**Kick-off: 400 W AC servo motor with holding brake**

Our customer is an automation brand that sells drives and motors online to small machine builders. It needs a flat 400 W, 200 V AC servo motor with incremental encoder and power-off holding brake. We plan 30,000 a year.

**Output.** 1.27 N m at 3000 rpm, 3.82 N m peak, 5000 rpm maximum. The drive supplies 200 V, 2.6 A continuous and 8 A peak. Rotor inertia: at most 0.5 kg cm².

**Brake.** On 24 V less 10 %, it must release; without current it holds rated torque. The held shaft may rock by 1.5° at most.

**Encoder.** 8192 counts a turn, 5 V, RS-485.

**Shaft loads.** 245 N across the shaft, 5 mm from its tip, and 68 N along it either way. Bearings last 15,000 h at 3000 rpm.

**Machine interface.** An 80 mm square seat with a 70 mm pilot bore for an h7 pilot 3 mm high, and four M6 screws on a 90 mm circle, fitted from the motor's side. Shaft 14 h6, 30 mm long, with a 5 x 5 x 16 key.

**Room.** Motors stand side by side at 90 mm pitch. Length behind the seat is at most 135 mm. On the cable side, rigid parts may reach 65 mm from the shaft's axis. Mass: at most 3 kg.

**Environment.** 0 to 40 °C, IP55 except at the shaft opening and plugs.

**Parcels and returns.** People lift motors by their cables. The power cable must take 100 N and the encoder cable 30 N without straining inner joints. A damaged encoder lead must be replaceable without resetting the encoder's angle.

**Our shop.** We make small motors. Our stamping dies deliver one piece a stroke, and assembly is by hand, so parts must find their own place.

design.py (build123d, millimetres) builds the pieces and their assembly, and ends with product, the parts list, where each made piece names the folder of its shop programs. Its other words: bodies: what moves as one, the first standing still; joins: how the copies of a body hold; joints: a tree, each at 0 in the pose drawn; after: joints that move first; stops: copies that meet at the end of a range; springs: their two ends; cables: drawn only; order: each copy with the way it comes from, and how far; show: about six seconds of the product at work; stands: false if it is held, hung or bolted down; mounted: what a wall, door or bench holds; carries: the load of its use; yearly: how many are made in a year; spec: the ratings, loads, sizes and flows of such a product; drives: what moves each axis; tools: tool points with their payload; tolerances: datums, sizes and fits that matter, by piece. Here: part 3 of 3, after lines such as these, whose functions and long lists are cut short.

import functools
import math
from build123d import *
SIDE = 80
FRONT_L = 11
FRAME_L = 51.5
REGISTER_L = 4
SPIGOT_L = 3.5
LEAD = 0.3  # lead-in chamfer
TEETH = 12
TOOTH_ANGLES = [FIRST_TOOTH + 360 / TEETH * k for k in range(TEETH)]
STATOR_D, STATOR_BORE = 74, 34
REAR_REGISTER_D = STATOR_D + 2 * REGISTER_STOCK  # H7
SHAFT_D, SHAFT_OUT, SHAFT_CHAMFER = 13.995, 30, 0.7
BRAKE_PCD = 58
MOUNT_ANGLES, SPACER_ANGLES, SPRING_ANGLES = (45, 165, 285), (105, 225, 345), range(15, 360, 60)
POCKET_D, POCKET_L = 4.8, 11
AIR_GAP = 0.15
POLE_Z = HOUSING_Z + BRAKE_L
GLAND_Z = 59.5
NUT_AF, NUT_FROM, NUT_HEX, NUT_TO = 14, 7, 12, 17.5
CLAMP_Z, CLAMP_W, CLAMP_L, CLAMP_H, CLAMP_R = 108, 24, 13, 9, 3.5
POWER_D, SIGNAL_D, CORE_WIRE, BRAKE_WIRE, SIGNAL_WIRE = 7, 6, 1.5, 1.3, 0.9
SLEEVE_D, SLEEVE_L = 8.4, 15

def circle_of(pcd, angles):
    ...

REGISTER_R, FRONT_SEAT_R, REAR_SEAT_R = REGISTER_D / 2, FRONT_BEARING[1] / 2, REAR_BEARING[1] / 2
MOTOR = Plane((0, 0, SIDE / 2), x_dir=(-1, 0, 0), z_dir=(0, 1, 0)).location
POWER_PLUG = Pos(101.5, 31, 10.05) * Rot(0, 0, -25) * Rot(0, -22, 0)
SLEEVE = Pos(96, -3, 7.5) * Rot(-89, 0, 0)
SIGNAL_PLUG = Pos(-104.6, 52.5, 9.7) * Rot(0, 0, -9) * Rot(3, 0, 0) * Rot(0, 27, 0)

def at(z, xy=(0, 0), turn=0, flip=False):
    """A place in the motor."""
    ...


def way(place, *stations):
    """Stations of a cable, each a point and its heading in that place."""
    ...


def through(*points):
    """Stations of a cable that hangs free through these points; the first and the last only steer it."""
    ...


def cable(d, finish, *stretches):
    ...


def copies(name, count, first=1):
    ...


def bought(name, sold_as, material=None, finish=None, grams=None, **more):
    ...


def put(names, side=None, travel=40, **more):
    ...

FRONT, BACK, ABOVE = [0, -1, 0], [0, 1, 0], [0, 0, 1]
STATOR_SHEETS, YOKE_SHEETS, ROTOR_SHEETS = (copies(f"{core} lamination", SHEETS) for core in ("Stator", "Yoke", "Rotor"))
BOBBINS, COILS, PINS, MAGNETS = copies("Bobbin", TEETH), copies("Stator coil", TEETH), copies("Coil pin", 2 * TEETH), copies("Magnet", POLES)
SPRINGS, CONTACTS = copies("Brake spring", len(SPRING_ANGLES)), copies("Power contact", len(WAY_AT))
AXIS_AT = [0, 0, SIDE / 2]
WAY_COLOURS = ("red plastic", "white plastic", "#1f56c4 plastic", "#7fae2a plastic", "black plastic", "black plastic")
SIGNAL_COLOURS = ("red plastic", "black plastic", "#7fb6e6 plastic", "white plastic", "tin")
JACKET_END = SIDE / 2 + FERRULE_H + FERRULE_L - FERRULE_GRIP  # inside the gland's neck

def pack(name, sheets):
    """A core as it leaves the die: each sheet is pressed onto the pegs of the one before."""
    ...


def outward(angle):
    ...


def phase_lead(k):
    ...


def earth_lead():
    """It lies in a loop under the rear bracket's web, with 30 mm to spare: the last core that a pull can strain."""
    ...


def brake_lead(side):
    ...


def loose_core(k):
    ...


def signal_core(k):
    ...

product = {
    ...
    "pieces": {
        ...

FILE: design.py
        **bought("Front retaining ring", "snap ring without lugs for shaft 15, section 1.5 x 1, groove 14.3 x 1.1", "stainless spring steel 301", "steel", 0.5, flexible=True),
        **bought("Shaft key", "parallel key DIN6885 AB 5 x 5 x 16, steel C45", "steel C45", "steel", 3),
        **bought("Hub key", "parallel key DIN6885 A 3 x 3 x 8, steel C45", "steel C45", "steel", 0.5),
        **bought("Housing O-ring", "ORING 71x1", "rubber NBR"),
        **bought("Frame O-ring", "ORING 72x1", "rubber NBR"),
        **bought("Tie screw", "ISO4762 M4x65", finish="blackened steel"),
        **bought("Housing screw", "ISO4762 M4x95", finish="blackened steel"),
        **bought("Housing dowel", "ISO2338 3x12"),
        **bought("Stator pin", "ISO2338 3x4"),
        **bought("Cover screw", "ISO4762 M3x20", finish="blackened steel"),
        **bought("Brake screw", "ISO4762 M3x25"),
        **bought("Hub screw", "ISO4026 M3x3"),
        **bought("Retainer screw", "ISO7045 M2.5x6", finish="blackened steel"),
        **bought("Gland screw", "ISO7045 M2.5x8", finish="blackened steel"),
        **bought("Clamp screw", "ISO7045 M2.5x10"),
        **bought("Side plate screw", "ISO7380 M3x16"),
        **bought("Encoder base screw", "ISO7045 M3x6"),
        **bought("Board screw", "TAPPING 2.2x6.5"),
        **bought("Earth screw", "ISO7380 M3x5"),
        **bought("Earth lug", "crimp ring terminal M3, 0.5 mm2", "copper", "tin", 0.2),
        **bought("Earth lock washer", "toothed lock washer DIN6797 A M3, 6 x 3.2 x 0.4", "spring steel", "zinc steel", 0.05),
        **bought("Seam sealant", "neutral-cure silicone sealant", "silicone", "grey rubber", 0.03),
        **bought("Cable ferrule", "crimp ferrule with collar for 7 mm cable, strain relief 150 N", "brass", "tin", 0.25),
        **bought("Encoder ferrule", "crimp ferrule with collar for 6 mm cable, strain relief 60 N", "brass", "tin", 0.15),
        **bought("Code disc", "encoder code disc, chrome on glass, 36 x 12 x 1, 2048 lines with index and commutation tracks", "glass", "clear", 2.3),
        **bought("Encoder mask", "encoder reticle, chrome on glass, 6.5 x 6 x 0.5", "glass", "clear", 0.05),
        **bought("Infrared emitter", "infrared emitter 850 nm 20 mA with collimating lens, 125 C", "epoxy", "clear", 0.1),
        **bought("Photodetector", "optical encoder sensor chip 5 V, A B Z and U V W, QFN 5 x 5, 125 C", "epoxy", "black plastic", 0.07),
        **bought("Board socket", "keyed wire-to-board connector, 5 ways, 1.25 mm, 1 A, 105 C", "pa6", "#efe8d4 plastic", 0.2),
        **bought("Board plug", "keyed crimp plug, 5 ways, 1.25 mm, 1 A, 105 C", "pa6", "white plastic", 0.15),
        **bought("Phase lead bush", "insulating sleeve, silicone, 6 x 0.3, 4 kV", "silicone", "#e9e4d8 rubber", 0.03),
        **bought("Brake lead bush", "insulating sleeve, silicone, 5 x 0.3, 4 kV", "silicone", "#e9e4d8 rubber", 0.02),
        **bought("Cable sleeve", "heat-shrink sleeve 9.5 mm", "rubber", "#1c1c1c rubber", 0.3),
        **bought("Power plug", "latching plug, 6 ways, 6.35 mm, 600 V 13 A", "pa6", "#f1ece4 plastic", 5),
        **bought("Power contact", "crimp pin contact 2.1 mm, 13 A", "brass", "tin", 0.5),
        **bought("Encoder plug", "shielded latching encoder plug, 6 ways, IEEE 1394 type, 1 A", "pbt", "#8b918c plastic", 8),
        **bought("Encoder plug shell", "shielded latching encoder plug, 6 ways, IEEE 1394 type, 1 A", "brass", "nickel", 2),
    },
    "bodies": {
        "stator": ["Front bracket-1"],
        # The friction disc turns with the rotor, but floats along its hub by half the air gap
        "rotor": ["Shaft-1", "Shaft key-1", *ROTOR_SHEETS, *MAGNETS, "Magnet band-1", *copies("Balance ring", 2), "Front bearing inner ring-1", "Rear bearing inner ring-1",
                  "Brake hub-1", "Hub key-1", "Circlip-1", "Friction disc-1", "Encoder hub-1", "Code disc-1", "Hub screw-1", "Front retaining ring-1"],
        "armature": ["Armature-1"],
    },
    "joins": [
        *[[a, b, "press"] for sheets in (STATOR_SHEETS, YOKE_SHEETS, ROTOR_SHEETS) for a, b in zip(sheets, sheets[1:])],  # pegs in pits
        *[[teeth, yoke, "press"] for teeth, yoke in zip(STATOR_SHEETS, YOKE_SHEETS)],
        *[[sheet, "Stator frame-1", "press"] for sheet in YOKE_SHEETS],  # the frame is shrunk on hot
        ["Stator pin-1", "Stator frame-1", "press"], ["Housing dowel-1", "Rear bracket-1", "press"],
        *[[piece, "Shaft-1", "press"] for piece in (*ROTOR_SHEETS, *copies("Balance ring", 2), "Front bearing inner ring-1", "Rear bearing inner ring-1")],
        ["Shaft key-1", "Shaft-1", "press"],  # gripped on its two flanks only
        *[[coil, bobbin, "tie"] for coil, bobbin in zip(COILS, BOBBINS)],
        *[[bobbin, "Stator potting-1", "glue"] for bobbin in BOBBINS],
        *[[pin, BOBBINS[k // 2], "press"] for k, pin in enumerate(PINS)],
        *[[pin, other, "solder"] for k, pin in enumerate(PINS) for other in (COILS[k // 2], "Connection board-1")],
        ["Stator potting-1", "Stator frame-1", "glue"],
        *[["Magnet band-1", magnet, "glue"] for magnet in MAGNETS],  # each magnet is also bonded to the edges of all rotor sheets
        ["Brake coil-1", "Brake spool-1", "tie"], ["Brake potting-1", "Brake body-1", "glue"], ["Brake potting-1", "Brake spool-1", "glue"],
        ["Brake socket-1", "Brake spool-1", "glue"], ["Brake socket-1", "Brake coil-1", "solder"],
        ["Code disc-1", "Encoder hub-1", "glue"],  # centred to 0.005 under a microscope, with its index over the set screw
        ["Encoder mask-1", "Encoder base-1", "glue"], ["Infrared emitter-1", "Encoder base-1", "glue"],
        ["Hub screw-1", "Encoder hub-1", "glue"],  # thread locker, which the screws of retainer, brake and encoder base have too
        ["Infrared emitter-1", "Encoder board-1", "solder"], ["Photodetector-1", "Encoder board-1", "solder"], ["Board socket-1", "Encoder board-1", "solder"],
        ["Board plug-1", "Board socket-1", "press"], ["Brake plug-1", "Brake socket-1", "press"],  # each also has a latch
        ["Rating label-1", "Stator frame-1", "glue"], ["Seam sealant-1", "Rear bracket-1", "glue"],
        ["Phase lead bush-1", "Stator frame-1", "press"], ["Brake lead bush-1", "Brake housing-1", "press"],
        ["Grommet-1", "Cable clamp-1", "press"],  # squeezed in its seat
        *[[contact, "Power plug-1", "press"] for contact in CONTACTS],  # their lances catch behind a step in the housing
    ],
    "joints": [
        {"name": "shaft", "type": "hinge", "on": "stator", "moves": "rotor", "at": AXIS_AT, "axis": FRONT, "after": {"brake": AIR_GAP}},
        # The brake coil draws the armature and the springs return it; it is switched, not driven as an axis
        {"name": "brake", "type": "slide", "on": "stator", "moves": "armature", "at": [0, POLE_Z + AIR_GAP, SIDE / 2], "axis": FRONT, "range": [0, AIR_GAP]},
    ],
    "stops": [{"joint": "brake", "at": AIR_GAP, "between": ["Armature-1", "Brake body-1"]}, {"joint": "brake", "at": 0, "between": ["Armature-1", "Friction disc-1"]}],
    "springs": [{"copy": name, "from": ["stator", list(at(POLE_Z - POCKET_L, p).position)], "to": ["armature", list(at(POLE_Z + AIR_GAP, p).position)]}
                for name, p in zip(SPRINGS, circle_of(BRAKE_PCD, SPRING_ANGLES))],
    "drives": [
        {"joint": "shaft", "by": ["Stator coil-1", "Magnet-1"], "rated": 1.27, "peak": 3.82, "speed": 30000, "brake": True},  # 0.55 N m/A; 5000 rpm at most
    ],
    "tools": [{"on": "Shaft-1", "at": [0, -SHAFT_OUT + 5, SIDE / 2], "payload_kg": 25}],
    # Rails, all from the servo drive and its cabinet, whose stop circuit cuts the first two:
    #   200 V three-phase PWM, 2.6 A, 8 A peak: power plug 1 U, 2 V, 3 W, cores of 0.5 mm2, connection board, twelve coils in star
    #   24 V DC, 0.32 A, from the brake relay with its varistor: power plug 5 and 6, two black cores, brake plug and socket, brake coil
    #   5 V DC, 0.1 A: encoder plug 1 and 2, board plug, encoder board; position returns by RS-485 on 5 and 6; the shell is the shield
    #   earth: power plug 4, green-yellow core, lug and screw inside the rear bracket
    # No core is spliced: the phases are soldered into the board, the others end in their lug and plug.
    "cables": [
        cable(POWER_D, "#1a1a1a plastic", way(MOTOR, ((0, JACKET_END, GLAND_Z), (0, 1, 0)), ((0, SIDE / 2 + NUT_TO, GLAND_Z), (0, 1, 0))),
              through((1, 66, 97), (-4, 45, 115), (-2, 25, 119), (2, 0, 118), (8.5, -19, 111.5), (19, -32, 100.5), (38, -40, 81), (62, -39, 57), (83.5, -32, 35.5), (96, -21, 17.5), (97, -3, 3)),
              way(SLEEVE, ((0, 0, 0), (0, 0, 1)), ((0, 0, SLEEVE_L - 6), (0, 0, 1)))),
        *[cable(CORE_WIRE, WAY_COLOURS[k], phase_lead(k)) for k in range(3)],
        cable(CORE_WIRE, WAY_COLOURS[3], earth_lead()),
        *[cable(BRAKE_WIRE, WAY_COLOURS[4], brake_lead(side)) for side in (-1, 1)],
        *[cable(CORE_WIRE, colour, loose_core(k)) for k, colour in enumerate(WAY_COLOURS)],
        cable(SIGNAL_D, "#2c2c2c rubber", way(MOTOR, ((0, SIDE / 2 - 4, CLAMP_Z), (0, 1, 0)), ((0, SIDE / 2 + CLAMP_H - 2, CLAMP_Z), (0, 1, 0))),
              through((0, 108, 102), (-8.5, 88, 104), (-15.5, 72, 103), (-23.5, 55, 96.5), (-34, 35, 83), (-45.5, 19, 67), (-58, 9, 46.5), (-71, 4, 27), (-83, 6, 13), (-95.5, 14, 4), (-103.5, 27, 4), (-106, 42, 8)),
              way(SIGNAL_PLUG, ((0, 0, 0), (0, 1, 0)), ((0, 3, 0), (0, 1, 0)))),
        *[cable(SIGNAL_WIRE, colour, signal_core(k)) for k, colour in enumerate(SIGNAL_COLOURS)],
    ],
    "order": [
        pack("tooth pack", STATOR_SHEETS), pack("yoke pack", YOKE_SHEETS), pack("rotor pack", ROTOR_SHEETS),
        *[{"group": f"coil {k + 1}", "steps": [put(BOBBINS[k]), put(PINS[2 * k:2 * k + 2], BACK, 10), put(COILS[k], in_place="wound")]} for k in range(TEETH)],
        {"group": "winding", "steps": [
            put("@tooth pack"), *[put(f"@coil {k + 1}", outward(a), 16) for k, a in enumerate(TOOTH_ANGLES)], put("@yoke pack", FRONT, 45), put("Connection board-1", BACK, 10)]},
        {"group": "rear bracket", "steps": [
            put("Rear bracket-1"), put("Housing dowel-1", BACK, 15), put("Frame O-ring-1", FRONT, 10), put("Housing O-ring-2", BACK, 10), put("Wave washer-1", FRONT, 15),
            put("Earth lug-1", FRONT, 10), put("Earth lock washer-1", FRONT, 10), put("Earth screw-1", FRONT, 15)]},

        # The potted frame goes back to the lathe for its front face and its two registers, and is then painted.
        # The power cable's cores go through the bush and are soldered, and the earth lug is screwed on, just before the rear bracket closes the frame.
        {"group": "stator", "steps": [
            put("Stator frame-1"), put("@winding", BACK, 60), put("Stator pin-1", outward(0), 10), put("Stator potting-1", in_place="poured"),
            put("Phase lead bush-1", ABOVE, 10), put("@rear bracket", BACK, 20)]},
        {"group": "rotor", "steps": [
            put("Shaft-1"), put("Balance ring-1", BACK, 105), put("@rotor pack", BACK, 105), put(MAGNETS, BACK, 105),
            put("Magnet band-1", in_place="wound"), put("Balance ring-2", BACK, 65), put(["Rear bearing inner ring-1", "Rear bearing outer ring-1"], BACK, 65)]},
        {"group": "brake coil", "steps": [put("Brake spool-1"), put("Brake socket-1", ABOVE, 10), put("Brake coil-1", in_place="wound")]},
        # The brake is closed and tried on the bench, with its disc centred on a mandrel; on the motor it is lifted while the hub finds the disc.
        {"group": "brake", "steps": [
            put("Brake body-1"), put("@brake coil", BACK, 20), put("Brake potting-1", in_place="poured"), put(SPRINGS, BACK, 20), put("Armature-1", BACK, 25),
            put([*copies("Brake spacer", 3), "Friction disc-1"], BACK, 25), put("Side plate-1", BACK, 20), put(copies("Side plate screw", 3), BACK, 20)]},
        {"group": "code wheel", "steps": [put("Encoder hub-1"), put("Code disc-1", BACK, 12)]},
        {"group": "encoder board", "steps": [put("Encoder board-1"), put("Photodetector-1", FRONT, 5), put("Board socket-1", BACK, 10)]},
        put("Front bracket-1"), put(["Front bearing inner ring-1", "Front bearing outer ring-1"], FRONT, 20), put("Bearing retainer-1", FRONT, 10),
        put(copies("Retainer screw", 3), FRONT, 12), put("Housing O-ring-1", BACK, 10), put("@rotor", BACK, 50), put("Front retaining ring-1", FRONT, 35),
        put("@stator", BACK, 110), put(copies("Tie screw", 2), BACK, 70),
        put("Hub key-1", ABOVE, 10), put("@brake", BACK, 50), put(copies("Brake screw", 3), BACK, 35), put("Brake hub-1", BACK, 30), put("Circlip-1", BACK, 20),
        put("Brake housing-1", BACK, 50), put(copies("Housing screw", 2), BACK, 100), put("Housing O-ring-3", BACK, 15),
        put("Brake plug-1", ABOVE, 15), put("Brake lead bush-1", ABOVE, 10),
        put("Encoder base-1", BACK, 20), put(copies("Encoder base screw", 2), BACK, 15), put("Infrared emitter-1", BACK, 12), put("Encoder mask-1", BACK, 10),
        put("@code wheel", BACK, 15), put("Hub screw-1", ABOVE, 10), put("@encoder board", BACK, 10), put(copies("Board screw", 4), BACK, 10),
        # With DC in the winding the base is turned in its slots to electrical zero. The finished encoder lead, with clamp, ferrule and grommet on it, then comes in through the cover's slot.
        put("Board plug-1", ABOVE, 8), put("Encoder cover-1", BACK, 20), put(copies("Cover screw", 4), BACK, 25),
        put("Grommet-1", ABOVE, 10), put("Encoder ferrule-1", ABOVE, 10), put("Cable clamp-1", ABOVE, 12), put(copies("Clamp screw", 2), ABOVE, 20),
        # The ferrule is crimped on the bench and comes with the power cable. The gland's pieces slide down over it before the plug is fitted.
        put("Gland gasket-1", ABOVE, 10), put("Seam sealant-1", in_place="poured"), put("Cable ferrule-1", ABOVE, 10), put("Gland base-1", ABOVE, 15),
        put(copies("Gland screw", 2), ABOVE, 20), put("Gland seal-1", ABOVE, 10), put("Gland nut-1", ABOVE, 15),
        put("Cable sleeve-1", ABOVE, 20), put("Power plug-1", ABOVE, 20), put(CONTACTS, way(POWER_PLUG, ((0, 0, 0), (0, -1, 0)))[0][2], 26),
        put(["Encoder plug-1", "Encoder plug shell-1"], ABOVE, 20), put("Shaft key-1", ABOVE, 10), put("Rating label-1", [-1, 0, 0], 10),
    ],
    "show": [
        {"move": {"brake": AIR_GAP}, "seconds": 0.4}, {"move": {"shaft": 1080}, "seconds": 2.6}, {"move": {"shaft": 900}, "seconds": 0.8},
        {"move": {"shaft": 720}, "seconds": 0.8}, {"move": {"shaft": 0}, "seconds": 1.4}, {"move": {"brake": 0}, "seconds": 0.4},
    ],
    "tolerances": {  # the fits that centre the rotor in the stator
        "Stator frame": {"features": [
            {"at": [REGISTER_R, 0, SPIGOT_L / 2], "size": "H7"}, {"at": [0, -STATOR_D / 2, FRAME_L / 2], "size": "H6"},
            {"at": [REAR_REGISTER_D / 2, 0, FRAME_L - REGISTER_L / 2], "size": "H7"}]},
        "Front bracket": {"features": [{"at": [REGISTER_R, 0, FRONT_L + SPIGOT_L - 4 * LEAD], "size": "js6"}]},
        "Rear bracket": {"features": [{"at": [REAR_REGISTER_D / 2, 0, 4 * LEAD - REGISTER_L], "size": "js6"}]},
    },
    "carries": [{"on": ["Shaft-1"], "newtons": 245}],
    "stands": False, "mounted": ["Front bracket-1"],  # bolted on by its flange
    "spec": {
        "grams": 2600, "volts": 200, "watts": 400,
        "ip": 55,  # except at the shaft's opening, which has no oil seal, and at the plugs
        "mates": [["Front bracket-1", "PCD 90"]],
        "loads": [{"joint": "shaft", "newton_metres": 3.82}, *[{"on": "Shaft-1", "newtons": 68, "way": side, "at": [0, -SHAFT_OUT, SIDE / 2]} for side in (FRONT, BACK)]],
    },
}
